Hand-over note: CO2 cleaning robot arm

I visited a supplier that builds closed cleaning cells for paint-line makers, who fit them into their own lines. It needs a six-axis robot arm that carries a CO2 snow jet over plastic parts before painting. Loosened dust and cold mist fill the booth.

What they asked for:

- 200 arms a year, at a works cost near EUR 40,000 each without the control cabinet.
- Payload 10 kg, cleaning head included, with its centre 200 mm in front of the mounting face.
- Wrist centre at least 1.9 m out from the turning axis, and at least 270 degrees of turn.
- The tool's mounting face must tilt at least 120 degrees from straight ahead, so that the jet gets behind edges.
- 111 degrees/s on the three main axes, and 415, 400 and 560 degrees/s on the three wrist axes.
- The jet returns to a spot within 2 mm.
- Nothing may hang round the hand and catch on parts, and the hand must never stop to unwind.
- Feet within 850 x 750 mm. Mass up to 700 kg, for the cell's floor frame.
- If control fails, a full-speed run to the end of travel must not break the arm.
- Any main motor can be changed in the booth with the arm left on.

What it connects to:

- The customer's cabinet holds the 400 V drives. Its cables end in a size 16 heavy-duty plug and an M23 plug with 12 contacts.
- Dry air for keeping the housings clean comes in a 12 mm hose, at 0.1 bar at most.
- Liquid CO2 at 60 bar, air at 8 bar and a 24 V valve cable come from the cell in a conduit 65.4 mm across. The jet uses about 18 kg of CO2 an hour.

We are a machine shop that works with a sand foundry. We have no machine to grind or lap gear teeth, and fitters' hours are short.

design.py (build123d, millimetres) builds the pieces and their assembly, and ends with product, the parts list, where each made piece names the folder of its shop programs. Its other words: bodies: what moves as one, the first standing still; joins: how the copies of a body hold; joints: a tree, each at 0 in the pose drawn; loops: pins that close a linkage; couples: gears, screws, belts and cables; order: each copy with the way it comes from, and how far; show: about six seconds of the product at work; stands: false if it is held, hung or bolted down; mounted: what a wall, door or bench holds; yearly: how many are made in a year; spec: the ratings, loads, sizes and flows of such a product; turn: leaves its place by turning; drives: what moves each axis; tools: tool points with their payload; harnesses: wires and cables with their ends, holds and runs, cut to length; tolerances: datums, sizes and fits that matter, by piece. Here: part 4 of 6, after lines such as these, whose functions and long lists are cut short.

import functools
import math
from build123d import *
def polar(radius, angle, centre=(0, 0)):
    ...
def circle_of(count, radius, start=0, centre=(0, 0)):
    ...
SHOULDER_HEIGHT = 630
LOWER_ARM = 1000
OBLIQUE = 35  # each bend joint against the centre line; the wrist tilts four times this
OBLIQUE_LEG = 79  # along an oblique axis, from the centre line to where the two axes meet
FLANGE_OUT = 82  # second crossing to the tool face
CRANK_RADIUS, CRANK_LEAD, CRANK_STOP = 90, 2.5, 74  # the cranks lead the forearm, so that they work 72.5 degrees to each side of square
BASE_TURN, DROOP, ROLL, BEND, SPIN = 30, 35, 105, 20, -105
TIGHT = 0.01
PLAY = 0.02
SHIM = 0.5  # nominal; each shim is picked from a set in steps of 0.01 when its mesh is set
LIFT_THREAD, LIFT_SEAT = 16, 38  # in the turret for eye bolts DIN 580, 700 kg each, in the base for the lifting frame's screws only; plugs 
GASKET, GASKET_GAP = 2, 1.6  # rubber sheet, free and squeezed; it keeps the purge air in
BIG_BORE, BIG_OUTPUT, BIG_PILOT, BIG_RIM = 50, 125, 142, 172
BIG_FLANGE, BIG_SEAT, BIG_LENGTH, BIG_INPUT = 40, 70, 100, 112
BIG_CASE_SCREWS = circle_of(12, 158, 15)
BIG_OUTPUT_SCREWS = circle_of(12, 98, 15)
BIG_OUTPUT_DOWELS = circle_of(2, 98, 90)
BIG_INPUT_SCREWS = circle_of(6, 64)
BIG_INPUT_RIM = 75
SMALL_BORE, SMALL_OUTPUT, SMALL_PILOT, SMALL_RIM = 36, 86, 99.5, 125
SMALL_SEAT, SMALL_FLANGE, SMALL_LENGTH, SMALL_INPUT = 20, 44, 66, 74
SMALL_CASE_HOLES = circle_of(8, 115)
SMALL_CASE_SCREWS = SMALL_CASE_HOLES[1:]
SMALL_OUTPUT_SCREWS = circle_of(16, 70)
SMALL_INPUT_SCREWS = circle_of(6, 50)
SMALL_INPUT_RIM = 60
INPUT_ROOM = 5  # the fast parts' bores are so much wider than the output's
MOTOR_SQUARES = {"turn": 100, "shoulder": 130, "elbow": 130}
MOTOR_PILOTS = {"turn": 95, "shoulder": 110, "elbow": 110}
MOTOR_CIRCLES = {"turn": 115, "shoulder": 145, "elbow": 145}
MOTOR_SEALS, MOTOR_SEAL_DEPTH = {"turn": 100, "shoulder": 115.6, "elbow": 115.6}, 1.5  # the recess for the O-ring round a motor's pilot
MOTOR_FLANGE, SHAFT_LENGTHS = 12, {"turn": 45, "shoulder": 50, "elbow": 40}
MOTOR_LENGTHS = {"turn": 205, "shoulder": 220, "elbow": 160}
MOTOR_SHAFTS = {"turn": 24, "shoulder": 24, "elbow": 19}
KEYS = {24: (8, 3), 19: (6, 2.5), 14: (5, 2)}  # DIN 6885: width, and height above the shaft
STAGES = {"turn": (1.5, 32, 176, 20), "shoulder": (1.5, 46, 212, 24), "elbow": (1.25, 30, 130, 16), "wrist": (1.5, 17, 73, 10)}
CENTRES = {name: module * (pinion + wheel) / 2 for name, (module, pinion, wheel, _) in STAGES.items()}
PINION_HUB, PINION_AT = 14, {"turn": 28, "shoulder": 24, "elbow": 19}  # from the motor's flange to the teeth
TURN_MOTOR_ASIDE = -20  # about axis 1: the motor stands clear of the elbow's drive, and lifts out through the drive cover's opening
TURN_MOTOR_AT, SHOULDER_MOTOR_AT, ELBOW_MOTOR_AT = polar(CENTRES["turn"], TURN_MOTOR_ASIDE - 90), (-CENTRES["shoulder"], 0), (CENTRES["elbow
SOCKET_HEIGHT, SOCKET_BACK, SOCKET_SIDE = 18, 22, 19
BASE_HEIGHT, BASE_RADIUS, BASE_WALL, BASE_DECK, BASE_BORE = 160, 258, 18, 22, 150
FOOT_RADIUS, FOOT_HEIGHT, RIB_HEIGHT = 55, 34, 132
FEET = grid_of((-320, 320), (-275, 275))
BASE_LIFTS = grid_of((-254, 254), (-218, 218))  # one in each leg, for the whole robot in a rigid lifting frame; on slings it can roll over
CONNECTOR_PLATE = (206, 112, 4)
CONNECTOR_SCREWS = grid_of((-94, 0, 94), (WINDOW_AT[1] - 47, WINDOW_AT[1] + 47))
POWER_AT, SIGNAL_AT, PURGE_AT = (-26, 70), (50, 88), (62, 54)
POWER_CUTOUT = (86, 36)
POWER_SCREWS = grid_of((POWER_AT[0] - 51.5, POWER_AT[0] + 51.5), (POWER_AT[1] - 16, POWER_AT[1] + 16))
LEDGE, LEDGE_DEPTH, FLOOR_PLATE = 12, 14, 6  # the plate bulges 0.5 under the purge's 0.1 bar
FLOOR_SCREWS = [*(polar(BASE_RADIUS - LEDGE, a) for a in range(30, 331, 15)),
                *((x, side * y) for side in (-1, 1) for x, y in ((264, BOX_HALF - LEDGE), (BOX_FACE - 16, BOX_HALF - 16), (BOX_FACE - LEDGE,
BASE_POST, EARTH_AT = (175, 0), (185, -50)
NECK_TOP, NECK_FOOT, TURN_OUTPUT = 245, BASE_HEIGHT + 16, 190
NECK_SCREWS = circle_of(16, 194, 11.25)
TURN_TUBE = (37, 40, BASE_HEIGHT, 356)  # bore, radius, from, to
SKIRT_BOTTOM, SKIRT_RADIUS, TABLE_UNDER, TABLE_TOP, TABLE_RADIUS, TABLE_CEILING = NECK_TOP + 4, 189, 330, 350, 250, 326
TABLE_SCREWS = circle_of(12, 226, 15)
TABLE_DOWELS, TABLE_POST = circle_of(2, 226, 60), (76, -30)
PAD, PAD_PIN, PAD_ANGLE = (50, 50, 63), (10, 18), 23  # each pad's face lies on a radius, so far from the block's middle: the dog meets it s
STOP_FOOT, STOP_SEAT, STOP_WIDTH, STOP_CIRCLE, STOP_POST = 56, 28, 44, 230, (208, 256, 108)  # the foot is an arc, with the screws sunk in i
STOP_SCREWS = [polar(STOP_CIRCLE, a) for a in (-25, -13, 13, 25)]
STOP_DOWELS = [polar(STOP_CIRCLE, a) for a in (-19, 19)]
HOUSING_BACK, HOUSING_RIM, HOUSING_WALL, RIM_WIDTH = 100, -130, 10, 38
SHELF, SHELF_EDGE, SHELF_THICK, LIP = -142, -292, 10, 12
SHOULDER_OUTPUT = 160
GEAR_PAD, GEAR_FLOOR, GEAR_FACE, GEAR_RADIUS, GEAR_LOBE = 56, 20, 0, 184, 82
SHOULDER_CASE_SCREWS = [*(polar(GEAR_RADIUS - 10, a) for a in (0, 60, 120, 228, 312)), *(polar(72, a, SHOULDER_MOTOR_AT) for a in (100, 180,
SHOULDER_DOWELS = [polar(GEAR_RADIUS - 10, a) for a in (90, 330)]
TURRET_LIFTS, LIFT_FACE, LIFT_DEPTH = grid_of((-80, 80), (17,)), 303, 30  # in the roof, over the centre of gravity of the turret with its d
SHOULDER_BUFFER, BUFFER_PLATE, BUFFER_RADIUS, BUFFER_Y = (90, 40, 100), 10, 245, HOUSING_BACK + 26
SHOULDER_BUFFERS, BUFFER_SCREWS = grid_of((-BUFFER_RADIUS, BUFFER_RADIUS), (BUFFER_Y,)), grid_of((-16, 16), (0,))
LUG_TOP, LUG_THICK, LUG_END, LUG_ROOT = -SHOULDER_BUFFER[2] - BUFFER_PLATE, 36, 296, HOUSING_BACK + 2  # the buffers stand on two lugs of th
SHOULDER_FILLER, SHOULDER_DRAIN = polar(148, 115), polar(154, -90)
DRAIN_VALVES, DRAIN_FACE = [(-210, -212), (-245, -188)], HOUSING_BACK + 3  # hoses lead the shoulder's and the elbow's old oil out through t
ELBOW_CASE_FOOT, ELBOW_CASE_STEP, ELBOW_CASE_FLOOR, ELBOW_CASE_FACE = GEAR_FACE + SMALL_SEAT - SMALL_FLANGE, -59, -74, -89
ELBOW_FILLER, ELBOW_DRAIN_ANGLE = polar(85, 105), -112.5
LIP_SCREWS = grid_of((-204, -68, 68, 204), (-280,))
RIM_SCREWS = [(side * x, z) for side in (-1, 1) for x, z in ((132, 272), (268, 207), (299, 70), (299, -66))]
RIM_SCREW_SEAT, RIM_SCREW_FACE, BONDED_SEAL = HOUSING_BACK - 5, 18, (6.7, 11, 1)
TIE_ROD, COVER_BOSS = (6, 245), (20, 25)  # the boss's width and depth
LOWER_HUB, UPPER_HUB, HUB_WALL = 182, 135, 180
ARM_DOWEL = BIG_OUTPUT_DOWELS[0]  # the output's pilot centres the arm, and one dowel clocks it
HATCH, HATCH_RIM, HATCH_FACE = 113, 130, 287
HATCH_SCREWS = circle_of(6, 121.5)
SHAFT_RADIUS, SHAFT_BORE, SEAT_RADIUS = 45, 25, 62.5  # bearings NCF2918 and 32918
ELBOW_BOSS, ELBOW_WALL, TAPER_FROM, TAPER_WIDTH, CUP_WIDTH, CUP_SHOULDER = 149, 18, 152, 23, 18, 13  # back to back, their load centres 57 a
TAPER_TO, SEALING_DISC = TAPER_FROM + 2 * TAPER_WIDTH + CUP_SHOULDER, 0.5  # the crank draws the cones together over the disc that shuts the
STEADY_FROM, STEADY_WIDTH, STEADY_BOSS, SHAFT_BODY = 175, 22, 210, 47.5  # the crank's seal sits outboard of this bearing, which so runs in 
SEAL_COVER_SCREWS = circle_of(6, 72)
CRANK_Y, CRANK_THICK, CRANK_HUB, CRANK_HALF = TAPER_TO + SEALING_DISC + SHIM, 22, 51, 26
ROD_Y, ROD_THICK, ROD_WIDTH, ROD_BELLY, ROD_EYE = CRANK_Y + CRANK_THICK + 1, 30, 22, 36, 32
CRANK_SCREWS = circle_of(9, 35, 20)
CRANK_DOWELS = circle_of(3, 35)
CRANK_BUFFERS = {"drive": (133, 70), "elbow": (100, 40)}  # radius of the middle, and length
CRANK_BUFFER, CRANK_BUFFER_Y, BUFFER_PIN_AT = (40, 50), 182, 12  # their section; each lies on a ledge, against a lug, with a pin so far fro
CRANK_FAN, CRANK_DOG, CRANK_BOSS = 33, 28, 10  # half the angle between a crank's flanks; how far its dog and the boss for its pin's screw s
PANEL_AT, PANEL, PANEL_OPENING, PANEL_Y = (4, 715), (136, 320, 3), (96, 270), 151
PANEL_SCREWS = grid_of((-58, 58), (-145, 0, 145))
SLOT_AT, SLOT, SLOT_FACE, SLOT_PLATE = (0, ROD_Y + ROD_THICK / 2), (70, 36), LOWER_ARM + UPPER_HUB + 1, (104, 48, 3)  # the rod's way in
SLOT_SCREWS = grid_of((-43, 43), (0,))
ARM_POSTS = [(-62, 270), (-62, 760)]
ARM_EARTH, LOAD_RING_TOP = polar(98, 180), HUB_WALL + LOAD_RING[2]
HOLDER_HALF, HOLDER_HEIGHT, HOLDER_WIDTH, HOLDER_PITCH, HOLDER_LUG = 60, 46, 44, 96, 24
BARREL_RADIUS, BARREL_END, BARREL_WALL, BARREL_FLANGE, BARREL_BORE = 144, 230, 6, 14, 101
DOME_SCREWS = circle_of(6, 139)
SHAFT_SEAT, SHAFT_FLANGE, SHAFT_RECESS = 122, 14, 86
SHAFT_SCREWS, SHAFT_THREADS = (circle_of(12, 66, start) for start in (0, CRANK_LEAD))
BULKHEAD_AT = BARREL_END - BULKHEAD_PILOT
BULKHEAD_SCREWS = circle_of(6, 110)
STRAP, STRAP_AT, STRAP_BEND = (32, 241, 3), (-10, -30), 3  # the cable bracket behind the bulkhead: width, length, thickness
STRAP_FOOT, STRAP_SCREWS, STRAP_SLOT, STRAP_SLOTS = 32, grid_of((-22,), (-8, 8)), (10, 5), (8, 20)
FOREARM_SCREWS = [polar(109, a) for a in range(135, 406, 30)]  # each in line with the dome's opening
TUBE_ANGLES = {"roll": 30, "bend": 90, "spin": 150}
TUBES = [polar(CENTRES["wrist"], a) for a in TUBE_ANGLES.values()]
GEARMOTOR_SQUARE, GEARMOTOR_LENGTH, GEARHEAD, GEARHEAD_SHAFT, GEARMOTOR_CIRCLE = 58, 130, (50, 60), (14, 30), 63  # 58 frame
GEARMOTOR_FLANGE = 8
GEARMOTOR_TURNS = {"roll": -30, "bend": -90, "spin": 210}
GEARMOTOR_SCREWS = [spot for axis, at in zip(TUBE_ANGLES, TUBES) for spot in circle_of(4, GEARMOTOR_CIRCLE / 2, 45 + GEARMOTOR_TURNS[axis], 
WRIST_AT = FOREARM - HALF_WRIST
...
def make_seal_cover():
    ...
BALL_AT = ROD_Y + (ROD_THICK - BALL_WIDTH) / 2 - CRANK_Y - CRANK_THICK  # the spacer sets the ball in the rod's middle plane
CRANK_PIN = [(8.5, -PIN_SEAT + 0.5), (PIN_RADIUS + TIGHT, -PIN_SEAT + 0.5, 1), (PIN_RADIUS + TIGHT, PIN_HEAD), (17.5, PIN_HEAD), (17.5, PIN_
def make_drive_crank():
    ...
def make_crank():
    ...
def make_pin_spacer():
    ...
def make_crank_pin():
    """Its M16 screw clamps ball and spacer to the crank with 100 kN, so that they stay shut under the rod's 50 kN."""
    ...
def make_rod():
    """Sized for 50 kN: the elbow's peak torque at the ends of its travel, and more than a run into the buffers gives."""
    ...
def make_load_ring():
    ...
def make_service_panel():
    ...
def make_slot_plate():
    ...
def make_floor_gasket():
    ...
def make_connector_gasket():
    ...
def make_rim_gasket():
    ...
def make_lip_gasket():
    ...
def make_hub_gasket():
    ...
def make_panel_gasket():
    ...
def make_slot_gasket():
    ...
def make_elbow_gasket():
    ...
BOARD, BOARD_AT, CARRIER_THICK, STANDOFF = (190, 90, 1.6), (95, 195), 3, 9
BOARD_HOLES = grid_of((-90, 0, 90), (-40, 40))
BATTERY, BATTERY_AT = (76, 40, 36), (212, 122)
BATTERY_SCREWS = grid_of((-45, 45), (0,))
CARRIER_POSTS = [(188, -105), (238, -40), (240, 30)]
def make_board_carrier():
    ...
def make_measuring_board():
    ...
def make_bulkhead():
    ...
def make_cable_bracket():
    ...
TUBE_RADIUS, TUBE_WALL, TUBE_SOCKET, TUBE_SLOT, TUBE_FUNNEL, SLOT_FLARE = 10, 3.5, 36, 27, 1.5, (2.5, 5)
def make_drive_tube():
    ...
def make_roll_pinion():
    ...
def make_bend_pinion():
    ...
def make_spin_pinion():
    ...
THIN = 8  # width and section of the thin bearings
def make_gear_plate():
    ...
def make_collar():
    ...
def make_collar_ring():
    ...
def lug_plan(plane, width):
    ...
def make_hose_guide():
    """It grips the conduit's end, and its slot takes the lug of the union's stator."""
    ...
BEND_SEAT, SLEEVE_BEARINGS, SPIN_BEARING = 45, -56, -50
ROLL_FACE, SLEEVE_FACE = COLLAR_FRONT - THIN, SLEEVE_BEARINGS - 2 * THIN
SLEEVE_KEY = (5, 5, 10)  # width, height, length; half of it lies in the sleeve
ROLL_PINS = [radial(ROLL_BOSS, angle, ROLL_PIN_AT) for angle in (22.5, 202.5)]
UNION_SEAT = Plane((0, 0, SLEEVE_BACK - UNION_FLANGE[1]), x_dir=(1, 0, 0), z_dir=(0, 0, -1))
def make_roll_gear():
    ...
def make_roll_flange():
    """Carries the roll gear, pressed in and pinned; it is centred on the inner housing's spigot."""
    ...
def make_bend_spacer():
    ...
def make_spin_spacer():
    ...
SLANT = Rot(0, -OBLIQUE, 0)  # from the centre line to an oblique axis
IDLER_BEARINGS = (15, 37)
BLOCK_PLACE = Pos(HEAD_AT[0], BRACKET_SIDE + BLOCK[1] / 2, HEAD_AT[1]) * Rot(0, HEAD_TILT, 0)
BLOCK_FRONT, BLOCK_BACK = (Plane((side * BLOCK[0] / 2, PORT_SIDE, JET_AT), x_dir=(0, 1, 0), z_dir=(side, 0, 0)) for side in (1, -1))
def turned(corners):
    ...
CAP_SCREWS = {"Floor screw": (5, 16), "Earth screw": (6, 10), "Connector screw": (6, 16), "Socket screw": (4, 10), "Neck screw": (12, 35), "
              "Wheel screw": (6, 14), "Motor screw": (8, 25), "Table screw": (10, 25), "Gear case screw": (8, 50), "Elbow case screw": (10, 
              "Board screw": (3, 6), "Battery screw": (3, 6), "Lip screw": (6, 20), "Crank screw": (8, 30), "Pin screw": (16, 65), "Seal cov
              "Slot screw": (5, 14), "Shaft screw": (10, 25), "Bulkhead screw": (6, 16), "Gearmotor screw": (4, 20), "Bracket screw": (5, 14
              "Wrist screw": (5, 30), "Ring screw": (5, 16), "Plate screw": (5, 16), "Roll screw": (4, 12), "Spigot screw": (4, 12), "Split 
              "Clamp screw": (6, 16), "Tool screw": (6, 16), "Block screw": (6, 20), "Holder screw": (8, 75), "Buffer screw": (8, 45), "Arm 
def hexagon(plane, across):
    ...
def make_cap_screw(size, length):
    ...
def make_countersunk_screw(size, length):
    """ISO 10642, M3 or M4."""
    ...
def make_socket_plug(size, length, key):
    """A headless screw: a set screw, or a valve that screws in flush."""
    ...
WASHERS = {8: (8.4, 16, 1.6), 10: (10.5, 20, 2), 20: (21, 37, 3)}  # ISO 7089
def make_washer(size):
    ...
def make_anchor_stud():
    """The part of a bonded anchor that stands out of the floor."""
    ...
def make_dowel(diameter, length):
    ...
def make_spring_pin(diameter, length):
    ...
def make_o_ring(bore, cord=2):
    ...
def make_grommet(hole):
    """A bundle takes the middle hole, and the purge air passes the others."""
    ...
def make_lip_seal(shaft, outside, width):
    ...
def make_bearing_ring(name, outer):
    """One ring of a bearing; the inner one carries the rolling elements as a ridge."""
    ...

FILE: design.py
REDUCERS = {"Main": (BIG_BORE, BIG_OUTPUT, BIG_PILOT, BIG_RIM, (BIG_FLANGE, BIG_SEAT), BIG_LENGTH, BIG_INPUT, BIG_INPUT_RIM),
            "Elbow": (SMALL_BORE, SMALL_OUTPUT, SMALL_PILOT, SMALL_RIM, (SMALL_SEAT, SMALL_FLANGE), SMALL_LENGTH, SMALL_INPUT, SMALL_INPUT_RIM)}
REDUCER_HOLES = {"Main": ((BIG_CASE_SCREWS, 13.5), (BIG_OUTPUT_SCREWS, 12, 26), (BIG_INPUT_SCREWS, 6, 10)), "Elbow": ((SMALL_CASE_HOLES, 11), (SMALL_OUTPUT_SCREWS, 8, 18), (SMALL_INPUT_SCREWS, 6, 11))}
REDUCER_RATIOS = {"turn": 34.86, "shoulder": 34.86, "elbow": 36.75}
MAIN_BEARING = (6, 14)  # half section and width of a reducer's angular-contact bearings


def main_bearing_heights(size):
    return (10, REDUCERS[size][5] - MAIN_BEARING[1] - 4)


def make_reducer_bearing(size):
    output = REDUCERS[size][1]
    return turned(band(output - MAIN_BEARING[0] + 0.05, output + MAIN_BEARING[0], 0, MAIN_BEARING[1]))


def bearing_grooves(size):
    output = REDUCERS[size][1]
    for z in main_bearing_heights(size):
        revolve(outline(band(output - MAIN_BEARING[0], output + MAIN_BEARING[0], z - 0.03, z + MAIN_BEARING[1] + 0.03, 0.2)), mode=Mode.SUBTRACT)


def make_reducer_case(size):
    _, output, pilot, rim, (low, high), length, _, _ = REDUCERS[size]
    with BuildPart() as case:
        revolve(outline([(output + 0.5, 4), (pilot - PLAY, 4, 1), (pilot - PLAY, low), (rim, low, 1), (rim, high, 1), (pilot - PLAY, high), (pilot - PLAY, length, 1), (output + 0.5, length)]))
        bearing_grooves(size)
        holes(level(high), *REDUCER_HOLES[size][0], high - low)
    return case.part


def make_reducer_output(size):
    bore, output, _, _, _, length, _, rim = REDUCERS[size]
    with BuildPart() as carrier:
        revolve(outline([(bore, 4), (bore + 11, 4), (bore + 11, 0), (output - PLAY, 0, 1), (output - PLAY, length), (rim - 4, length), (rim - 4, length - 10), (rim, length - 10), (rim, length - 20),
                         (bore, length - 20)]))
        bearing_grooves(size)
        spots, thread, depth = REDUCER_HOLES[size][1]
        holes(Plane.XY, spots, thread, -depth)
        if size == "Main":
            holes(Plane.XY, BIG_OUTPUT_DOWELS, 12, -16)
    return carrier.part


def make_reducer_input(size):
    bore, (length, top, rim) = REDUCERS[size][0] + INPUT_ROOM, REDUCERS[size][5:]
    with BuildPart() as shaft:
        revolve(outline([(bore, length - 19.95), (rim - 0.05, length - 19.95), (rim - 0.05, length - 10.05), (rim - 4.05, length - 10.05), (rim - 4.05, length + 1), (rim - PLAY, length + 1),
                         (rim - PLAY, top, 0.5), (bore, top)]))
        holes(level(top), *REDUCER_HOLES[size][2])
    return shaft.part


BRAKE_LENGTH, RESOLVER_LENGTH, SOCKET_SIZES = 30, 44, {"turn": (17, 12), "shoulder": (23, 12), "elbow": (17, 12)}
ROTOR_RADII = {"turn": 25, "shoulder": 35.5, "elbow": 35.5}
MOTOR_HOLES = {axis: circle_of(4, circle / 2, 45) for axis, circle in MOTOR_CIRCLES.items()}


def motor_section(z, square):
    with BuildSketch(level(z)) as sketch:
        Rectangle(square, square)
        chamfer(sketch.vertices(), 0.31 * square if z else 0.07 * square)
    return sketch.sketch


def stator_length(axis):
    return MOTOR_LENGTHS[axis] - BRAKE_LENGTH - RESOLVER_LENGTH


def make_motor_stator(axis):
    with BuildPart() as stator:
        extrude(motor_section(0, MOTOR_SQUARES[axis]), -MOTOR_FLANGE)
        extrude(motor_section(-MOTOR_FLANGE, MOTOR_SQUARES[axis]), MOTOR_FLANGE - stator_length(axis))
        Cylinder(MOTOR_PILOTS[axis] / 2 - PLAY, 4, align=ON_TOP)
        holes(level(-stator_length(axis)), [(0, 0)], 30.06, -stator_length(axis) - 4, (2 * ROTOR_RADII[axis] + 1, stator_length(axis) - MOTOR_FLANGE))
        holes(Plane.XY, MOTOR_HOLES[axis], 9, MOTOR_FLANGE)
    return stator.part


def shaft_key(diameter, middle, length):
    width, height = KEYS[diameter]
    with BuildSketch(Plane.YZ) as key, Locations((0, middle)):
        SlotOverall(length, width - 0.02, rotation=90)
    extrude(key.sketch, diameter / 2 + height)


def make_motor_rotor(axis):
    shaft, back, end = MOTOR_SHAFTS[axis] / 2 + TIGHT, 0.05 - stator_length(axis), 14 - MOTOR_LENGTHS[axis]
    with BuildPart() as rotor:
        revolve(outline([(0, end), (10, end), (10, back), (ROTOR_RADII[axis], back), (ROTOR_RADII[axis], -MOTOR_FLANGE - 0.05), (15, -MOTOR_FLANGE - 0.05), (15, PINION_AT[axis] - PINION_HUB), (shaft, PINION_AT[axis] - PINION_HUB),
                         (shaft, SHAFT_LENGTHS[axis], 1), (0, SHAFT_LENGTHS[axis])]))
        shaft_key(MOTOR_SHAFTS[axis], SHAFT_LENGTHS[axis] - 16, 28)
    return rotor.part


def make_motor_brake(axis):
    with BuildPart() as brake:
        extrude(motor_section(-BRAKE_LENGTH, MOTOR_SQUARES[axis] - 2), BRAKE_LENGTH)
        holes(Plane.XY, [(0, 0)], 20.06, BRAKE_LENGTH)
    return brake.part


def make_motor_resolver(axis):
    """The motor's end cap, with the resolver inside and the power and signal sockets on its side."""
    with BuildPart() as cap:
        extrude(motor_section(-RESOLVER_LENGTH, MOTOR_SQUARES[axis]), RESOLVER_LENGTH)
        chamfer(cap.faces().sort_by(Axis.Z)[0].edges(), 4)
        holes(Plane.XY, [(0, 0)], 20.06, RESOLVER_LENGTH - 12)
        for side, diameter in zip((-1, 1), SOCKET_SIZES[axis]):
            with Locations(Plane.YZ.offset(MOTOR_SQUARES[axis] / 2 + SOCKET_HEIGHT)), Locations((side * SOCKET_SIDE, SOCKET_BACK - RESOLVER_LENGTH)):
                Cylinder(diameter / 2, SOCKET_HEIGHT + 10, align=HANGING)
    return cap.part


GEARMOTOR_PARTS = {"stator": (0, 78), "brake": (78, 108), "resolver": (108, GEARMOTOR_LENGTH)}  # behind the flange
GEARMOTOR_SOCKET = (13, 8)  # from the axis, and height; the two sockets stand on the end cap
GEARHEAD_RATIOS = {"roll": 10, "bend": 7, "spin": 7}


def make_gearmotor(part):
    start, end = GEARMOTOR_PARTS[part]
    with BuildPart() as motor:
        with BuildSketch(level(-start)) as section:
            Rectangle(GEARMOTOR_SQUARE, GEARMOTOR_SQUARE)
            chamfer(section.vertices(), 19.5)
        extrude(amount=start - end)
        if part == "stator":
            extrude(rounded(Plane.XY, (0, 0), (GEARMOTOR_SQUARE, GEARMOTOR_SQUARE), 7), -GEARMOTOR_FLANGE)
            Cylinder(GEARHEAD[0] / 2 - PLAY, GEARHEAD[1], align=ON_TOP)
            holes(level(GEARHEAD[1]), [(0, 0)], 17.06, 10)
            holes(level(GEARHEAD[1] - 10), [(0, 0)], 40.06, 25)
            holes(Plane.XY, circle_of(4, GEARMOTOR_CIRCLE / 2, 45), 4.5, GEARMOTOR_FLANGE)
        if part == "resolver":
            for side in (-1, 1):
                extrude(rounded(level(-end), (0, side * GEARMOTOR_SOCKET[0]), (16, 10), 1), -GEARMOTOR_SOCKET[1])
    return motor.part


def make_gearmotor_output():
    face, (diameter, length) = GEARHEAD[1], GEARHEAD_SHAFT
    with BuildPart() as shaft:
        revolve(outline([(0, face - 34.97), (20, face - 34.97), (20, face - 10.03), (8.5, face - 10.03), (8.5, face + 2), (diameter / 2 - TIGHT, face + 2), (diameter / 2 - TIGHT, face + length, 1), (0, face + length)]))
        shaft_key(diameter, face + 17, 20)
    return shaft.part


def make_sleeve_key():
    with BuildPart() as key:
        with BuildSketch():
            SlotOverall(SLEEVE_KEY[2], SLEEVE_KEY[0])
        extrude(amount=SLEEVE_KEY[1])
    return key.part


CLAMP_SEAT = Plane((6, CLAMP_SCREW_AT, 0), x_dir=(0, 1, 0), z_dir=(1, 0, 0))


def make_tube_clamp():
    outside, width = TUBE_CLAMP
    with BuildPart() as collar:
        revolve(outline(band(TUBE_RADIUS, outside / 2, -width / 2, width / 2)))
        Box(1.6, outside, width, align=(Align.CENTER, Align.MIN, Align.CENTER), mode=Mode.SUBTRACT)
        holes(CLAMP_SEAT, [(0, 0)], 10.5, -outside)
        holes(CLAMP_SEAT, [(0, 0)], 6, outside, (6.4, 6))
    return collar.part


def make_stop_pad():
    with BuildPart() as pad:
        extrude(rounded(Plane.XY, (0, 0), PAD, 3), PAD[2])
        holes(Plane.XY, [(0, 0)], PAD_PIN[0] - 0.4, -24)
    return pad.part


def make_shoulder_buffer():
    with BuildPart() as buffer:
        extrude(rounded(Plane.XY, (0, 0), SHOULDER_BUFFER, 3), BUFFER_PLATE + SHOULDER_BUFFER[2])
        holes(Plane.XY, BUFFER_SCREWS, 8, -BUFFER_PLATE - 2)
    return buffer.part


def make_crank_buffer(crank):
    """It stands on its pin's hole, with its back toward +X."""
    length = CRANK_BUFFERS[crank][1]
    with BuildPart() as buffer:
        extrude(rounded(Plane.XY, (BUFFER_PIN_AT - length / 2, 0), (length, CRANK_BUFFER[0]), 2), CRANK_BUFFER[1])
        holes(Plane.XY, [(0, 0)], 9.6, -CRANK_BUFFER[1] / 2)
    return buffer.part


def make_sealing_disc():
    """Clamped behind a taper bearing's cone; its rim runs on the cup's face."""
    bore, rim, cup = SHAFT_RADIUS + 0.05, SEAT_RADIUS - 0.8, CUP_WIDTH - TAPER_WIDTH + 0.05
    return turned([(bore, 0), (56, 0), (rim - SEALING_DISC, -2.5), (rim - SEALING_DISC, cup), (rim, cup), (rim, -2.2), (56, SEALING_DISC), (bore, SEALING_DISC)])


def make_orifice():
    bore = CAPILLARY[0] / 2 + PLAY
    with BuildPart() as orifice:
        revolve(outline([(bore, -10), (5, -10, 0.6), (5, 0), (6.75, 0), (6.75, 4, 0.5), (0.5, 4), (0.5, -3), (bore, -3)]))
        extrude(hexagon(level(4), 5), -4, mode=Mode.SUBTRACT)
    return orifice.part


def make_stud_part(thread, length, across, height, nose=None):
    """A hexagon on a male thread: a spacer, a plug, or with a nose (diameter, height, bore) a fitting."""
    with BuildPart() as piece:
        extrude(hexagon(Plane.XY, across), height)
        Cylinder(thread / 2, length, align=HANGING)
        if nose:
            Cylinder(nose[0] / 2, nose[1], align=ON_TOP)
            holes(level(nose[1]), [(0, 0)], nose[2], nose[1] + length)
    return piece.part


ANGLED_MOUTH, DRAIN_NOSE, DRAIN_WAY = (30, 0, 22), 32, 8  # where the hose leaves the angled fitting and the drain valve, and their bore


def make_angled_fitting():
    reach, _, height = ANGLED_MOUTH
    with BuildPart() as fitting:
        add(make_stud_part(16, 10, 20, 8))
        Cylinder(9.8, height + 11, align=ON_TOP)
        with Locations(Plane.YZ), Locations((0, height)):
            Cylinder(9, reach, align=ON_TOP)
        holes(level(height + 5), [(0, 0)], 10, height + 15)
        holes(Plane.YZ, [(0, height)], DRAIN_WAY, -reach)
    return fitting.part


def make_drain_valve():
    with BuildPart() as valve:
        add(make_stud_part(20, 13, 24, 10))
        Cylinder(9, DRAIN_NOSE, align=HANGING)
        holes(level(-DRAIN_NOSE), [(0, 0)], DRAIN_WAY, -DRAIN_NOSE)
        extrude(hexagon(level(10), 8), -5, mode=Mode.SUBTRACT)
    return valve.part


POSTS = {"Tie post": (30, 10), "Long tie post": (55, 8)}  # height, and length of thread


def make_tie_post(height, length):
    """A stand-off with an eye for a cable tie."""
    with BuildPart() as post:
        add(make_stud_part(6, length, 10, height))
        with Locations((0, 0, height - 4)):
            Box(5.4, 12, 3, mode=Mode.SUBTRACT)
    return post.part


def make_nut(thread, across, height):
    with BuildPart() as nut:
        extrude(hexagon(Plane.XY, across), height)
        holes(Plane.XY, [(0, 0)], thread, -height)
    return nut.part


def make_dome_nut():
    """DIN 1587, M6."""
    with BuildPart() as nut:
        extrude(hexagon(Plane.XY, 10), 4.8)
        revolve(outline([(0, 4.8), (4.75, 4.8), (4.75, 12, -4.7), (0, 12)]))
        holes(Plane.XY, [(0, 0)], 6, -7.2)
    return nut.part


def make_standoff():
    return turned([(1.5, 0), (2.1, 0), (2.1, CARRIER_THICK + STANDOFF), (1.5, CARRIER_THICK + STANDOFF)])


def make_battery():
    with BuildPart() as battery:
        extrude(rounded(Plane.XY, (0, 0), BATTERY, 5), BATTERY[2])
        extrude(rounded(Plane.XY, (0, 0), (BATTERY[0] + 26, 16), 4), 3)
        holes(level(3), BATTERY_SCREWS, 3.4, 3)
    return battery.part


SOCKET_DEPTH = 14


def make_power_socket():
    with BuildPart() as socket:
        extrude(rounded(Plane.XY, (0, 0), (113, 43), 4), 5)
        extrude(rounded(Plane.XY, (0, 0), (93, 43), 4), 29)
        extrude(rounded(Plane.XY, (0, 0), (POWER_CUTOUT[0] - 1, POWER_CUTOUT[1] - 1), 3), -SOCKET_DEPTH)
        extrude(rounded(level(29), (0, 0), POWER_CUTOUT, 3), -12, mode=Mode.SUBTRACT)
        holes(level(5), moved(POWER_SCREWS, [-v for v in POWER_AT]), 4.5, 5)
    return socket.part


def make_signal_socket():
    with BuildPart() as socket:
        add(make_stud_part(20, SOCKET_DEPTH, 25, 5))
        Cylinder(11.5, 24, align=ON_TOP)
        holes(level(24), [(0, 0)], 19, 12)
    return socket.part


VALVE_BODY, VALVE_INLET, VALVE_COIL, AIR_FITTING, FITTING_HEIGHT = (34, 34, 58), (-36, 0, 62), (42, 86), 42, 26
COIL_PLANE, COIL_GLAND = level(10 + VALVE_BODY[2]), (0, -29, 26)


def make_valve():
    """It stands on its outlet, with the coil's stem on top and an angled inlet behind."""
    x, _, mouth = VALVE_INLET
    cross = Plane.YZ.offset(x)
    with BuildPart() as valve:
        add(make_stud_part(16, 10, 22, 10))
        extrude(rounded(level(10), (0, 0), VALVE_BODY, 6), VALVE_BODY[2])
        with Locations(COIL_PLANE):
            Cylinder(6, VALVE_COIL[1], align=ON_TOP)
        extrude(hexagon(COIL_PLANE.offset(VALVE_COIL[1]), 17), 5)
        with Locations(cross), Locations((0, 28)):
            Cylinder(6.5, -x, align=ON_TOP)
        with Locations((x, 0, 19)):
            Cylinder(7.5, mouth - 19, align=ON_TOP)
        extrude(hexagon(Plane(VALVE_INLET), 17), -16)
        holes(level(mouth), [(x, 0)], 3, mouth - 26)
        holes(cross, [(0, 28)], 2.5, x)
        holes(level(30), [(0, 0)], 3, 40)
    return valve.part


def make_valve_coil():
    """With its terminal box on the far side."""
    with BuildPart() as coil:
        revolve(outline(band(6, VALVE_COIL[0] / 2, 0, VALVE_COIL[1], 2)))
        extrude(rounded(level(4), (0, COIL_GLAND[1] + 3), (20, 22), 3), COIL_GLAND[2] - 4)
    return coil.part


def make_union_rotor():
    """The union's barrel, which lies in the spin sleeve; its hose tails and its cable leave the front face."""
    barrel, (rim, thick), bore = WRIST_BORE - 0.2, UNION_FLANGE, UNION_CORE + PLAY
    with BuildPart() as rotor:
        revolve(outline([(bore, SLEEVE_BACK - thick), (rim, SLEEVE_BACK - thick, 0.3), (rim, SLEEVE_BACK), (barrel, SLEEVE_BACK), (barrel, UNION_FRONT, 1), (0, UNION_FRONT), (0, UNION_FLOOR), (bore, UNION_FLOOR)]))
        countersunk(UNION_SEAT, UNION_SCREWS, 3, thick)
    return rotor.part


def make_union_stator():
    """The union's core, with the supply's ports in a recess in its back, and a lug that keeps it from turning."""
    shoulder = SLEEVE_BACK - UNION_FLANGE[1] - 0.05
    with BuildPart() as stator:
        revolve(outline([(0, UNION_WELL[1]), UNION_WELL, (UNION_WELL[0], UNION_BACK, 1), (UNION_HEAD, UNION_BACK, 1), (UNION_HEAD, shoulder), (UNION_CORE, shoulder), (UNION_CORE, UNION_FLOOR - 0.5), (0, UNION_FLOOR - 0.5)]))
        extrude(lug_plan(level(UNION_BACK + 1), UNION_LUG[1] - 0.2), FOREARM_END - WRIST_AT - UNION_BACK - 1)
    return stator.part



def toward_back(y, at=(0, 0)):
    """A frame on the shoulder whose Z points to +Y."""
    return SHOULDER * Pos(at[0], y, at[1]) * Rot(-90, 0, 0)


def toward_front(y, at=(0, 0)):
    return SHOULDER * Pos(at[0], y, at[1]) * Rot(90, 0, 0)


def up(z, turn=0):
    return Pos(0, 0, z) * Rot(0, 0, turn)


BASE, SHOULDER = Rot(0, 0, BASE_TURN), up(SHOULDER_HEIGHT)
SQUEEZED, COVERED = up((GASKET_GAP - GASKET) / 2), up(GASKET_GAP)  # from a joint face to its gasket, and to its cover
FLOOR_SEAT, BOX_SEAT, PANEL_SEAT, SLOT_SEAT = BASE * up(LEDGE_DEPTH) * FLIP, BASE * BOX_PLANE.location, toward_front(PANEL_Y, PANEL_AT), SHOULDER * Pos(*SLOT_AT, SLOT_FACE)
HATCHES = [toward_back(HATCH_FACE, hub) for hub in HUBS]
CONNECTORS = BOX_SEAT * COVERED * up(CONNECTOR_PLATE[2])
STOP = BASE * up(BASE_HEIGHT)
ARM_STOPS = [toward_back(CRANK_BUFFER_Y, at) * up(0, -side * (CRANK_STOP + CRANK_FAN + 90)) for at, (_, side) in zip(BUFFER_PINS, CRANK_STOPS)]
REDUCER = {"turn": up(TURN_OUTPUT), "shoulder": toward_front(SHOULDER_OUTPUT), "elbow": toward_front(ELBOW_OUTPUT)}
MAIN_REDUCERS = [REDUCER["turn"], REDUCER["shoulder"]]
MOTOR = {"turn": Pos(*TURN_MOTOR_AT) * up(TABLE_TOP, TURN_MOTOR_ASIDE) * FLIP, "shoulder": toward_back(GEAR_FACE, SHOULDER_MOTOR_AT) * up(0, -90), "elbow": toward_back(ELBOW_CASE_FACE, ELBOW_MOTOR_AT)}
ROTOR_TURNS = {"turn": 180 - TURN_MOTOR_ASIDE * STAGES["turn"][2] / STAGES["turn"][1], "shoulder": 90, "elbow": 180}
ROTOR = {axis: place * up(0, ROTOR_TURNS[axis] + 180 / STAGES[axis][1]) for axis, place in MOTOR.items()}
BRAKE = {axis: place * up(-stator_length(axis)) for axis, place in MOTOR.items()}
FILLERS = [toward_front(GEAR_FACE, SHOULDER_FILLER), toward_front(ELBOW_CASE_FACE, ELBOW_FILLER)]
DRAINS = {"shoulder": toward_front(GEAR_FACE, SHOULDER_DRAIN) * up(0, 195), "elbow": SHOULDER * ELBOW_DRAIN.location}
DRAIN_OUTLETS = [toward_back(DRAIN_FACE, at) for at in DRAIN_VALVES]
CARRIER_FRAME = toward_front(GEAR_FACE)
CRANKS = [toward_back(0, hub) * up(0, -DROOP - CRANK_LEAD) for hub in HUBS]
ROD_AT = polar(CRANK_RADIUS, DROOP + CRANK_LEAD)
TUBE_MOUTH = CRANKS[0] * up(ELBOW_CASE_FACE - 3)
PINS = [crank * Pos(CRANK_RADIUS, 0, CRANK_Y + CRANK_THICK) for crank in CRANKS]
FORE = up(SHOULDER_HEIGHT + LOWER_ARM) * Rot(0, -90 - DROOP, 0)
DOME, WRIST = FORE * DOME_PLANE.location, FORE * up(WRIST_AT)
INNER = WRIST * up(0, ROLL)
FIRST = INNER * SLANT * up(0, BEND)
SECOND = FIRST * up(OBLIQUE_LEG) * Rot(0, 2 * OBLIQUE, 0) * up(OBLIQUE_LEG)
OUTER = SECOND * up(0, -BEND) * SLANT
FLANGE = OUTER * up(0, SPIN)
TOOL = FLANGE * up(FLANGE_OUT)
HEAD = TOOL * BLOCK_PLACE
PORTS = [HEAD * Pos(x, PORT_SIDE, -BLOCK[2] / 2) * FLIP * up(PORT_SEAL) for x in (CO2_AT, AIR_AT)]
JET, JET_BACK = HEAD * BLOCK_FRONT.location, HEAD * BLOCK_BACK.location
HALVES, ENDS = [FIRST, SECOND * FLIP], [INNER, OUTER * FLIP]
JOINTS = [housing * SLANT for housing in ENDS]
HALF_TOOTH = 180 / END_BEVEL[0]
IDLERS = [INNER * SLANT * up(0, SPIN), SECOND * up(0, SPIN - BEND + HALF_TOOTH) * FLIP]

BEND_RATIO, WRIST_RATIO = BEND_TEETH[1] / BEND_TEETH[0], STAGES["wrist"][2] / STAGES["wrist"][1]
BEND_MESH, SPIN_MESH = 12.5, -5.5  # each sleeve stands so many bevel teeth on, which lines up the gaps of the three ring gears for the pinions to slide through
RING_TURNS = {"roll": ROLL, "bend": ROLL + BEND * BEND_RATIO + 360 * BEND_MESH / BEND_TEETH[0], "spin": ROLL + SPIN + 360 * SPIN_MESH / END_BEVEL[0]}
RING = {axis: WRIST * up(0, turn) for axis, turn in RING_TURNS.items()}
SHAFT = {axis: FORE * Pos(*polar(CENTRES["wrist"], a)) * up(0, a - (RING_TURNS[axis] - a) * WRIST_RATIO) for axis, a in TUBE_ANGLES.items()}
GEARMOTOR = {axis: FORE * Pos(*at) * up(BULKHEAD_AT, GEARMOTOR_TURNS[axis]) for axis, at in zip(TUBE_ANGLES, TUBES)}
TUBE_CLAMPS = [FORE * Pos(*at) * up(CLAMP_AT, angle) for at, angle in zip(TUBES, TUBE_ANGLES.values())]
HOLDERS = [place * plane.location * up(HOLDER_HEIGHT) for place, plane in ((SHOULDER, ARM_HOLDER_PLANE), (FORE, ELBOW_HOLDER_PLANE), (FORE, FOREARM_HOLDER_PLANE))]
TIES = {  # the bundle lies on each post's end, along its X
    "Tie post": {**{name: CARRIER_FRAME * Pos(*at) * up(CARRIER_THICK, turn) for name, at, turn in zip(("low", "middle", "high"), CARRIER_POSTS, (45, 70, 95))},
                 "hub": toward_front(ELBOW_CASE_FACE, ELBOW_CASE_POST), **{name: toward_back(ARM_POST_Y, at) * up(0, -90) for name, at in zip(("arm foot", "arm head"), ARM_POSTS)}},
    "Long tie post": {"base": BASE * Pos(*BASE_POST, BASE_HEIGHT - BASE_DECK) * FLIP, "tool": TOOL * upright(BRACKET_SIDE).location * Pos(*BRACKET_POST) * up(0, 90) * FLIP,
                      "throat": Pos(*TABLE_POST, TABLE_TOP)},
}
BEARING_PLACES = {
    "Steady bearing": [toward_back(STEADY_FROM)],
    "Elbow bearing": [toward_back(TAPER_FROM, HUBS[1]), toward_front(TAPER_TO, HUBS[1])],
    "Rod bearing": [pin * up(BALL_AT) for pin in PINS],
    "Pinion bearing": [WRIST * Pos(*at, COLLAR_BACK - 7) for at in TUBES],
    "Roll bearing": [WRIST * up(ROLL_FACE)],
    "Joint bearing": [joint * up(JOINT_FLOOR) for joint in JOINTS],
    "Flange bearing": [OUTER * up(NOSE_FACE - THIN)],
    "Sleeve bearing": [WRIST * up(SLEEVE_BEARINGS - k * THIN) for k in (1, 2)],
    "Thin bearing": [WRIST * up(COLLAR_BACK - 7), WRIST * up(SPIN_BEARING - 7), *(half * up(z) for half in HALVES for z in IDLER_BEARINGS)],
}


def at_spots(frame, spots, piece, turn=Location()):
    return [frame * Pos(*spot) * turn * piece for spot in spots]


def screws(name, frame, z, spots, turn=Location()):
    """Cap screws whose heads bear at that height of the frame; FLIP turns them over."""
    return at_spots(frame * up(z), spots, make_cap_screw(*CAP_SCREWS[name]), turn)


def each(places, piece):
    return [place * piece for place in places]


def rings(name, outer):
    return each(BEARING_PLACES[name], make_bearing_ring(name, outer))


if __name__ == "__main__":
    assembly = Compound(children=[
        BASE * make_base(),  # Base-1
        *at_spots(BASE * up(FOOT_HEIGHT - 2), FEET, make_washer(20)),  # Anchor washer
        *at_spots(BASE * up(FOOT_HEIGHT + 1), FEET, make_nut(20, 30, 18)),  # Anchor nut
        *at_spots(BASE, FEET, make_anchor_stud()),  # Anchor stud
        *each([*(BASE * Pos(*at, FOOT_HEIGHT - 2) for at in BASE_LIFTS), *(SHOULDER * Pos(*at, LIFT_FACE) for at in TURRET_LIFTS)], make_socket_plug(LIFT_THREAD, 16, 8)),  # Lifting plug
        FLOOR_SEAT * SQUEEZED * make_floor_gasket(),  # Floor gasket-1
        FLOOR_SEAT * COVERED * make_floor_plate(),  # Floor plate-1
        *screws("Floor screw", FLOOR_SEAT * COVERED, FLOOR_PLATE, FLOOR_SCREWS),  # Floor screw
        BOX_SEAT * SQUEEZED * make_connector_gasket(),  # Connector gasket-1
        BOX_SEAT * COVERED * make_connector_plate(),  # Connector plate-1
        *screws("Connector screw", CONNECTORS, 0, CONNECTOR_SCREWS),  # Connector screw
        CONNECTORS * Pos(*POWER_AT) * make_power_socket(),  # Power socket-1
        *screws("Socket screw", CONNECTORS, 5, POWER_SCREWS),  # Socket screw
        CONNECTORS * Pos(*SIGNAL_AT) * make_signal_socket(),  # Signal socket-1
        CONNECTORS * Pos(*PURGE_AT) * make_stud_part(20, 10, 24, 8, (20, 30, 10)),  # Purge fitting-1
        *each(TIES["Long tie post"].values(), make_tie_post(*POSTS["Long tie post"])),  # Long tie post
        *screws("Earth screw", BASE, BASE_HEIGHT - BASE_DECK, [EARTH_AT], FLIP),  # Earth screw
        BASE * make_neck(),  # Neck-1
        BASE * DRAIN_PLANE.offset(-7).location * make_socket_plug(16, 10, 8),  # Drain plug-1
        *screws("Neck screw", BASE, NECK_FOOT - 1, NECK_SCREWS),  # Neck screw
        *screws("Output screw", BASE, BASE_HEIGHT - 8, BIG_OUTPUT_SCREWS, FLIP),  # Output screw
        up(TURN_TUBE[2]) * make_turn_cable_tube(),  # Turn cable tube-1
        STOP * make_stop_block(),  # Stop block-1
        *screws("Stop screw", STOP, STOP_SEAT, STOP_SCREWS),  # Stop screw
        *at_spots(STOP * up(-15), STOP_DOWELS, make_dowel(12, 30)),  # Stop dowel
        *each([STOP * flank.location for flank in STOP_FLANKS], make_stop_pad()),  # Stop pad
        *each([STOP * flank.offset(-PAD_PIN[1]).location for flank in STOP_FLANKS], make_dowel(PAD_PIN[0], 40)),  # Stop pin
        *each([stop * up(-18) for stop in ARM_STOPS], make_dowel(10, 40)),  # Buffer pin
        *each(ARM_STOPS[:2], make_crank_buffer("drive")),  # Drive buffer
        *each(ARM_STOPS[2:], make_crank_buffer("elbow")),  # Elbow buffer
        *at_spots(SHOULDER * up(LUG_TOP), SHOULDER_BUFFERS, make_shoulder_buffer()),  # Shoulder buffer
        *screws("Buffer screw", SHOULDER, LUG_TOP - LUG_THICK, LUG_SCREWS, FLIP),  # Buffer screw
        Location() * make_turntable(),  # Turntable-1
        FILLER_PLANE.offset(-1).location * make_socket_plug(16, 10, 8),  # Filler plug-1
        up(TABLE_TOP) * FLIP * make_lip_seal(80, 100, 10),  # Turn seal-1
        *screws("Table screw", Location(), TABLE_UNDER + 10, TABLE_SCREWS, FLIP),  # Table screw
        *each([*(Pos(*at, TABLE_TOP - 12) for at in TABLE_DOWELS), *(toward_back(GEAR_PAD - 12, at) for at in SHOULDER_DOWELS)], make_dowel(10, 24)),  # Turret dowel
        *each(FILLERS, make_stud_part(12, 12, 17, 8)),  # Screw plug
        DRAINS["shoulder"] * make_angled_fitting(),  # Shoulder drain fitting-1
        DRAINS["elbow"] * make_stud_part(16, 10, 20, 8, (19, FITTING_HEIGHT, DRAIN_WAY)),  # Elbow drain fitting-1
        *each(DRAIN_OUTLETS, make_drain_valve()),  # Drain valve
        SHOULDER * make_turret(),  # Turret-1
        toward_front(HOUSING_RIM) * SQUEEZED * make_rim_gasket(),  # Rim gasket-1
        SHOULDER * up(SHELF) * SQUEEZED * make_lip_gasket(),  # Lip gasket-1
        SHOULDER * make_drive_cover(),  # Drive cover-1
        *screws("Lip screw", SHOULDER, SHELF - SHELF_THICK + 1, LIP_SCREWS, FLIP),  # Lip screw
        *at_spots(toward_front(RIM_SCREW_SEAT), RIM_SCREWS, turned(band(BONDED_SEAL[0] / 2, BONDED_SEAL[1] / 2, 0, BONDED_SEAL[2], 0.1)), FLIP),  # Tie rod seal
        *at_spots(toward_front(RIM_SCREW_SEAT + BONDED_SEAL[2] + TIE_ROD[0]), RIM_SCREWS, turned([(0, -TIE_ROD[1]), (TIE_ROD[0] / 2, -TIE_ROD[1], 0.6), (TIE_ROD[0] / 2, 0), (0, 0)]), FLIP),  # Tie rod
        *at_spots(toward_front(RIM_SCREW_SEAT + BONDED_SEAL[2]), RIM_SCREWS, make_dome_nut(), FLIP),  # Tie rod nut
        *each(MAIN_REDUCERS, make_reducer_case("Main")),  # Main reducer case
        *each(MAIN_REDUCERS, make_reducer_output("Main")),  # Main reducer output
        *each(MAIN_REDUCERS, make_reducer_input("Main")),  # Main reducer input
        *each([place * up(z) for place in MAIN_REDUCERS for z in main_bearing_heights("Main")], make_reducer_bearing("Main")),  # Main reducer bearing
        *[screw for place in MAIN_REDUCERS for screw in screws("Case screw", place, BIG_FLANGE, BIG_CASE_SCREWS, FLIP)],  # Case screw
        REDUCER["elbow"] * make_reducer_case("Elbow"),  # Elbow reducer case-1
        REDUCER["elbow"] * up(0, DROOP + CRANK_LEAD) * make_reducer_output("Elbow"),  # Elbow reducer output-1
        REDUCER["elbow"] * make_reducer_input("Elbow"),  # Elbow reducer input-1
        *each([REDUCER["elbow"] * up(z) for z in main_bearing_heights("Elbow")], make_reducer_bearing("Elbow")),  # Elbow reducer bearing
        REDUCER["turn"] * up(BIG_INPUT) * make_turn_wheel(),  # Turn wheel-1
        REDUCER["shoulder"] * up(BIG_INPUT) * make_shoulder_wheel(),  # Shoulder wheel-1
        REDUCER["elbow"] * up(SMALL_INPUT) * make_elbow_wheel(),  # Elbow wheel-1
        *[screw for place in MAIN_REDUCERS for screw in screws("Wheel screw", place, BIG_INPUT + WHEEL_WEB - 6, BIG_INPUT_SCREWS)],  # Wheel screw
        *screws("Wheel screw", REDUCER["elbow"], SMALL_INPUT + WHEEL_WEB - 6, SMALL_INPUT_SCREWS),  # Wheel screw
        MOTOR["turn"] * make_motor_stator("turn"),  # Turn motor stator-1
        ROTOR["turn"] * make_motor_rotor("turn"),  # Turn motor rotor-1
        BRAKE["turn"] * make_motor_brake("turn"),  # Turn motor brake-1
        BRAKE["turn"] * up(-BRAKE_LENGTH) * make_motor_resolver("turn"),  # Turn motor resolver-1
        ROTOR["turn"] * up(PINION_AT["turn"]) * make_turn_pinion(),  # Turn pinion-1
        MOTOR["shoulder"] * make_motor_stator("shoulder"),  # Shoulder motor stator-1
        ROTOR["shoulder"] * make_motor_rotor("shoulder"),  # Shoulder motor rotor-1
        BRAKE["shoulder"] * make_motor_brake("shoulder"),  # Shoulder motor brake-1
        BRAKE["shoulder"] * up(-BRAKE_LENGTH) * make_motor_resolver("shoulder"),  # Shoulder motor resolver-1
        ROTOR["shoulder"] * up(PINION_AT["shoulder"]) * make_shoulder_pinion(),  # Shoulder pinion-1
        MOTOR["elbow"] * make_motor_stator("elbow"),  # Elbow motor stator-1
        ROTOR["elbow"] * make_motor_rotor("elbow"),  # Elbow motor rotor-1
        BRAKE["elbow"] * make_motor_brake("elbow"),  # Elbow motor brake-1
        BRAKE["elbow"] * up(-BRAKE_LENGTH) * make_motor_resolver("elbow"),  # Elbow motor resolver-1
        ROTOR["elbow"] * up(PINION_AT["elbow"]) * make_elbow_pinion(),  # Elbow pinion-1
        *each([ROTOR[axis] * up(PINION_AT[axis]) * set_screw_plane(shaft / 2 + TIGHT + 5).location for axis, shaft in MOTOR_SHAFTS.items()], make_socket_plug(5, 5, 2.5)),  # Set screw
        MOTOR["turn"] * up(MOTOR_SEAL_DEPTH / 2) * make_o_ring(MOTOR_PILOTS["turn"]),  # Turn motor seal-1
        *each([MOTOR[axis] * up(MOTOR_SEAL_DEPTH / 2) for axis in ("shoulder", "elbow")], make_o_ring(MOTOR_PILOTS["shoulder"])),  # Motor seal
        *[screw for axis, place in MOTOR.items() for screw in screws("Motor screw", place, -MOTOR_FLANGE, MOTOR_HOLES[axis], FLIP)],  # Motor screw
        SHOULDER * make_shoulder_gear_case(),  # Shoulder gear case-1
        *screws("Gear case screw", CARRIER_FRAME, -20, SHOULDER_CASE_SCREWS),  # Gear case screw
        SHOULDER * make_elbow_gear_case(),  # Elbow gear case-1
        *at_spots(toward_front(ELBOW_CASE_SEAT), SMALL_CASE_SCREWS, make_washer(10)),  # Elbow case washer
        *screws("Elbow case screw", toward_front(ELBOW_CASE_SEAT), WASHERS[10][2], SMALL_CASE_SCREWS),  # Elbow case screw
        toward_back(ELBOW_CASE_FACE) * make_lip_seal(55, 70, 8),  # Tube seal-1
        CARRIER_FRAME * make_board_carrier(),  # Board carrier-1
        *screws("Carrier screw", CARRIER_FRAME, CARRIER_THICK, CARRIER_SCREWS),  # Carrier screw
        *at_spots(CARRIER_FRAME, moved(BOARD_HOLES, BOARD_AT), make_standoff()),  # Standoff
        CARRIER_FRAME * Pos(*BOARD_AT, CARRIER_THICK + STANDOFF) * make_measuring_board(),  # Measuring board-1
        *screws("Board screw", CARRIER_FRAME, CARRIER_THICK + STANDOFF + BOARD[2], moved(BOARD_HOLES, BOARD_AT)),  # Board screw
        CARRIER_FRAME * Pos(*BATTERY_AT, CARRIER_THICK) * make_battery(),  # Battery-1
        *screws("Battery screw", CARRIER_FRAME, CARRIER_THICK + 3, moved(BATTERY_SCREWS, BATTERY_AT)),  # Battery screw
        *at_spots(CARRIER_FRAME, CARRIER_POSTS, make_nut(6, 10, 5.2), FLIP),  # Post nut
        *each(TIES["Tie post"].values(), make_tie_post(*POSTS["Tie post"])),  # Tie post
        SHOULDER * make_lower_arm(),  # Lower arm-1
        toward_back(SHOULDER_OUTPUT - 14, ARM_DOWEL) * make_dowel(12, 30),  # Arm dowel-1
        toward_back(HUB_WALL) * make_load_ring(),  # Load ring-1
        *screws("Arm screw", toward_back(LOAD_RING_TOP), 0, BIG_OUTPUT_SCREWS),  # Arm screw
        *screws("Arm earth screw", toward_back(LOAD_RING_TOP, ARM_EARTH), 0, [(0, 0)]),  # Arm earth screw
        toward_front(STEADY_BOSS) * make_lip_seal(90, 125, 12),  # Crank seal-1
        *each([hatch * SQUEEZED for hatch in HATCHES], make_hub_gasket()),  # Hub gasket
        *each([hatch * COVERED for hatch in HATCHES], make_hub_cover()),  # Hub cover
        *[screw for hatch in HATCHES for screw in screws("Hub screw", hatch * COVERED, HUB_COVER_FLANGE, HATCH_SCREWS)],  # Hub screw
        PANEL_SEAT * SQUEEZED * make_panel_gasket(),  # Panel gasket-1
        PANEL_SEAT * COVERED * make_service_panel(),  # Service panel-1
        *at_spots(PANEL_SEAT * COVERED * up(PANEL[2]), PANEL_SCREWS, make_countersunk_screw(4, 12)),  # Panel screw
        SLOT_SEAT * SQUEEZED * make_slot_gasket(),  # Slot gasket-1
        SLOT_SEAT * COVERED * make_slot_plate(),  # Slot plate-1
        *screws("Slot screw", SLOT_SEAT * COVERED, SLOT_PLATE[2], SLOT_SCREWS),  # Slot screw
        CRANKS[0] * make_crank_shaft(),  # Crank shaft-1
        *screws("Crank shaft screw", CRANKS[0], ELBOW_OUTPUT + 6, SMALL_OUTPUT_SCREWS),  # Crank shaft screw
        TUBE_MOUTH * make_elbow_cable_tube(),  # Elbow cable tube-1
        TUBE_MOUTH * make_grommet(17),  # Cable grommet-1
        CRANKS[0] * up(CRANK_Y) * make_drive_crank(),  # Drive crank-1
        CRANKS[1] * up(CRANK_Y) * make_crank(),  # Crank-1
        *[screw for crank in CRANKS for screw in screws("Crank screw", crank, CRANK_Y + CRANK_THICK - 9, CRANK_SCREWS)],  # Crank screw
        *each([crank * Pos(*at, CRANK_Y - 13) for crank in CRANKS for at in CRANK_DOWELS], make_dowel(8 + TIGHT, 30)),  # Crank dowel
        *each(PINS, make_crank_pin()),  # Crank pin
        *each(PINS, make_pin_spacer()),  # Pin spacer
        *[screw for pin in PINS for screw in screws("Pin screw", pin, CRANK_PIN[-1][1], [(0, 0)])],  # Pin screw
        toward_front(ROD_Y + ROD_THICK, ROD_AT) * make_rod(),  # Rod-1
        toward_back(ELBOW_BOSS - 11, HUBS[1]) * make_seal_cover(),  # Seal cover-1
        *screws("Seal cover screw", toward_front(ELBOW_BOSS - 5, HUBS[1]), 0, SEAL_COVER_SCREWS),  # Seal cover screw
        toward_back(ELBOW_BOSS - 9, HUBS[1]) * make_lip_seal(100, 115, 9),  # Elbow seal-1
        SHOULDER * GREASE_PLANES[0].location * make_stud_part(10, 7, 11, 4, (6.5, 11, 2)),  # Grease nipple-1
        SHOULDER * GREASE_PLANES[1].location * make_stud_part(10, 7, 11, 6),  # Grease relief-1
        CRANKS[1] * make_elbow_shaft(),  # Elbow shaft-1
        CRANKS[1] * up(TAPER_TO) * make_sealing_disc(),  # Sealing disc-1
        CRANKS[1] * turned(band(SHAFT_RADIUS + 0.05, 55, CRANK_Y - SHIM, CRANK_Y, 0.1)),  # Elbow shim-1
        *screws("Shaft screw", CRANKS[1], SHAFT_SEAT + SHAFT_FLANGE - 9, SHAFT_SCREWS),  # Shaft screw
        FORE * make_elbow_housing(),  # Elbow housing-1
        DOME * SQUEEZED * make_elbow_gasket(),  # Elbow gasket-1
        DOME * COVERED * make_elbow_cover(),  # Elbow cover-1
        *screws("Dome screw", DOME * COVERED, DOME_SEAT, DOME_SCREWS),  # Dome screw
        FORE * up(BULKHEAD_AT) * make_bulkhead(),  # Bulkhead-1
        *screws("Bulkhead screw", FORE, BARREL_END + 6.5, BULKHEAD_SCREWS, FLIP),  # Bulkhead screw
        FORE * Pos(*STRAP_AT, BULKHEAD_AT) * make_cable_bracket(),  # Cable bracket-1
        *screws("Bracket screw", FORE, BULKHEAD_AT - STRAP[2], moved(STRAP_SCREWS, STRAP_AT), FLIP),  # Bracket screw
        GEARMOTOR["roll"] * make_gearmotor("stator"),  # Roll motor stator-1
        GEARMOTOR["roll"] * make_gearmotor("brake"),  # Roll motor brake-1
        GEARMOTOR["roll"] * make_gearmotor("resolver"),  # Roll motor resolver-1
        SHAFT["roll"] * up(BULKHEAD_AT) * make_gearmotor_output(),  # Roll motor output-1
        GEARMOTOR["bend"] * make_gearmotor("stator"),  # Bend motor stator-1
        GEARMOTOR["bend"] * make_gearmotor("brake"),  # Bend motor brake-1
        GEARMOTOR["bend"] * make_gearmotor("resolver"),  # Bend motor resolver-1
        SHAFT["bend"] * up(BULKHEAD_AT) * make_gearmotor_output(),  # Bend motor output-1
        GEARMOTOR["spin"] * make_gearmotor("stator"),  # Spin motor stator-1
        GEARMOTOR["spin"] * make_gearmotor("brake"),  # Spin motor brake-1
        GEARMOTOR["spin"] * make_gearmotor("resolver"),  # Spin motor resolver-1
        SHAFT["spin"] * up(BULKHEAD_AT) * make_gearmotor_output(),  # Spin motor output-1
        *screws("Gearmotor screw", FORE, BULKHEAD_AT - GEARMOTOR_FLANGE, GEARMOTOR_SCREWS, FLIP),  # Gearmotor screw
        FORE * make_forearm(),  # Forearm-1
        *screws("Forearm screw", FORE, BARREL_END - BARREL_FLANGE, FOREARM_SCREWS, FLIP),  # Forearm screw
        FORE * up(FOREARM_END) * make_hose_guide(),  # Hose guide-1

        FORE * OUTLET_PLANE.location * make_socket_plug(12, 14, 6),  # Purge outlet-1
        *each([shaft * up(WRIST_AT + TUBE_FRONT - TUBE_LENGTH) for shaft in SHAFT.values()], make_drive_tube()),  # Drive tube
        *each(TUBE_CLAMPS, make_tube_clamp()),  # Tube clamp
        *each([clamp * CLAMP_SEAT.location for clamp in TUBE_CLAMPS], make_cap_screw(*CAP_SCREWS["Clamp screw"])),  # Clamp screw
        *each([FORE * plane.location for plane in ACCESS_PLANES], make_socket_plug(10, 8, 5)),  # Access plug
        *each([shaft * Pos(-TUBE_RADIUS, 0, WRIST_AT + TUBE_PIN) * Rot(0, 90, 0) for shaft in SHAFT.values()], make_spring_pin(5, 20)),  # Tube pin
        SHAFT["roll"] * up(WRIST_AT) * make_roll_pinion(),  # Roll pinion-1
        SHAFT["bend"] * up(WRIST_AT) * make_bend_pinion(),  # Bend pinion-1
        SHAFT["spin"] * up(WRIST_AT) * make_spin_pinion(),  # Spin pinion-1
        WRIST * make_gear_plate(),  # Gear plate-1
        *screws("Plate screw", WRIST, PLATE_BACK + 6, PLATE_SCREWS, FLIP),  # Plate screw
        *at_spots(WRIST * up(PLATE_BACK - 9), COLLAR_DOWELS, make_dowel(6, 30)),  # Collar dowel
        WRIST * make_collar(),  # Collar-1
        WRIST * make_collar_ring(),  # Collar ring-1
        *screws("Ring screw", WRIST, RING_FRONT - 5, RING_SCREWS),  # Ring screw
        *screws("Wrist screw", WRIST, WRIST_SCREW_SEAT, WRIST_SCREWS),  # Wrist screw
        RING["roll"] * make_roll_gear(),  # Roll gear-1
        INNER * make_roll_flange(),  # Roll flange-1
        *each([INNER * plane.offset(-8.2).location for plane in ROLL_PINS], make_spring_pin(4, 8)),  # Roll pin
        WRIST * make_bend_spacer(),  # Bend spacer-1
        WRIST * make_spin_spacer(),  # Spin spacer-1
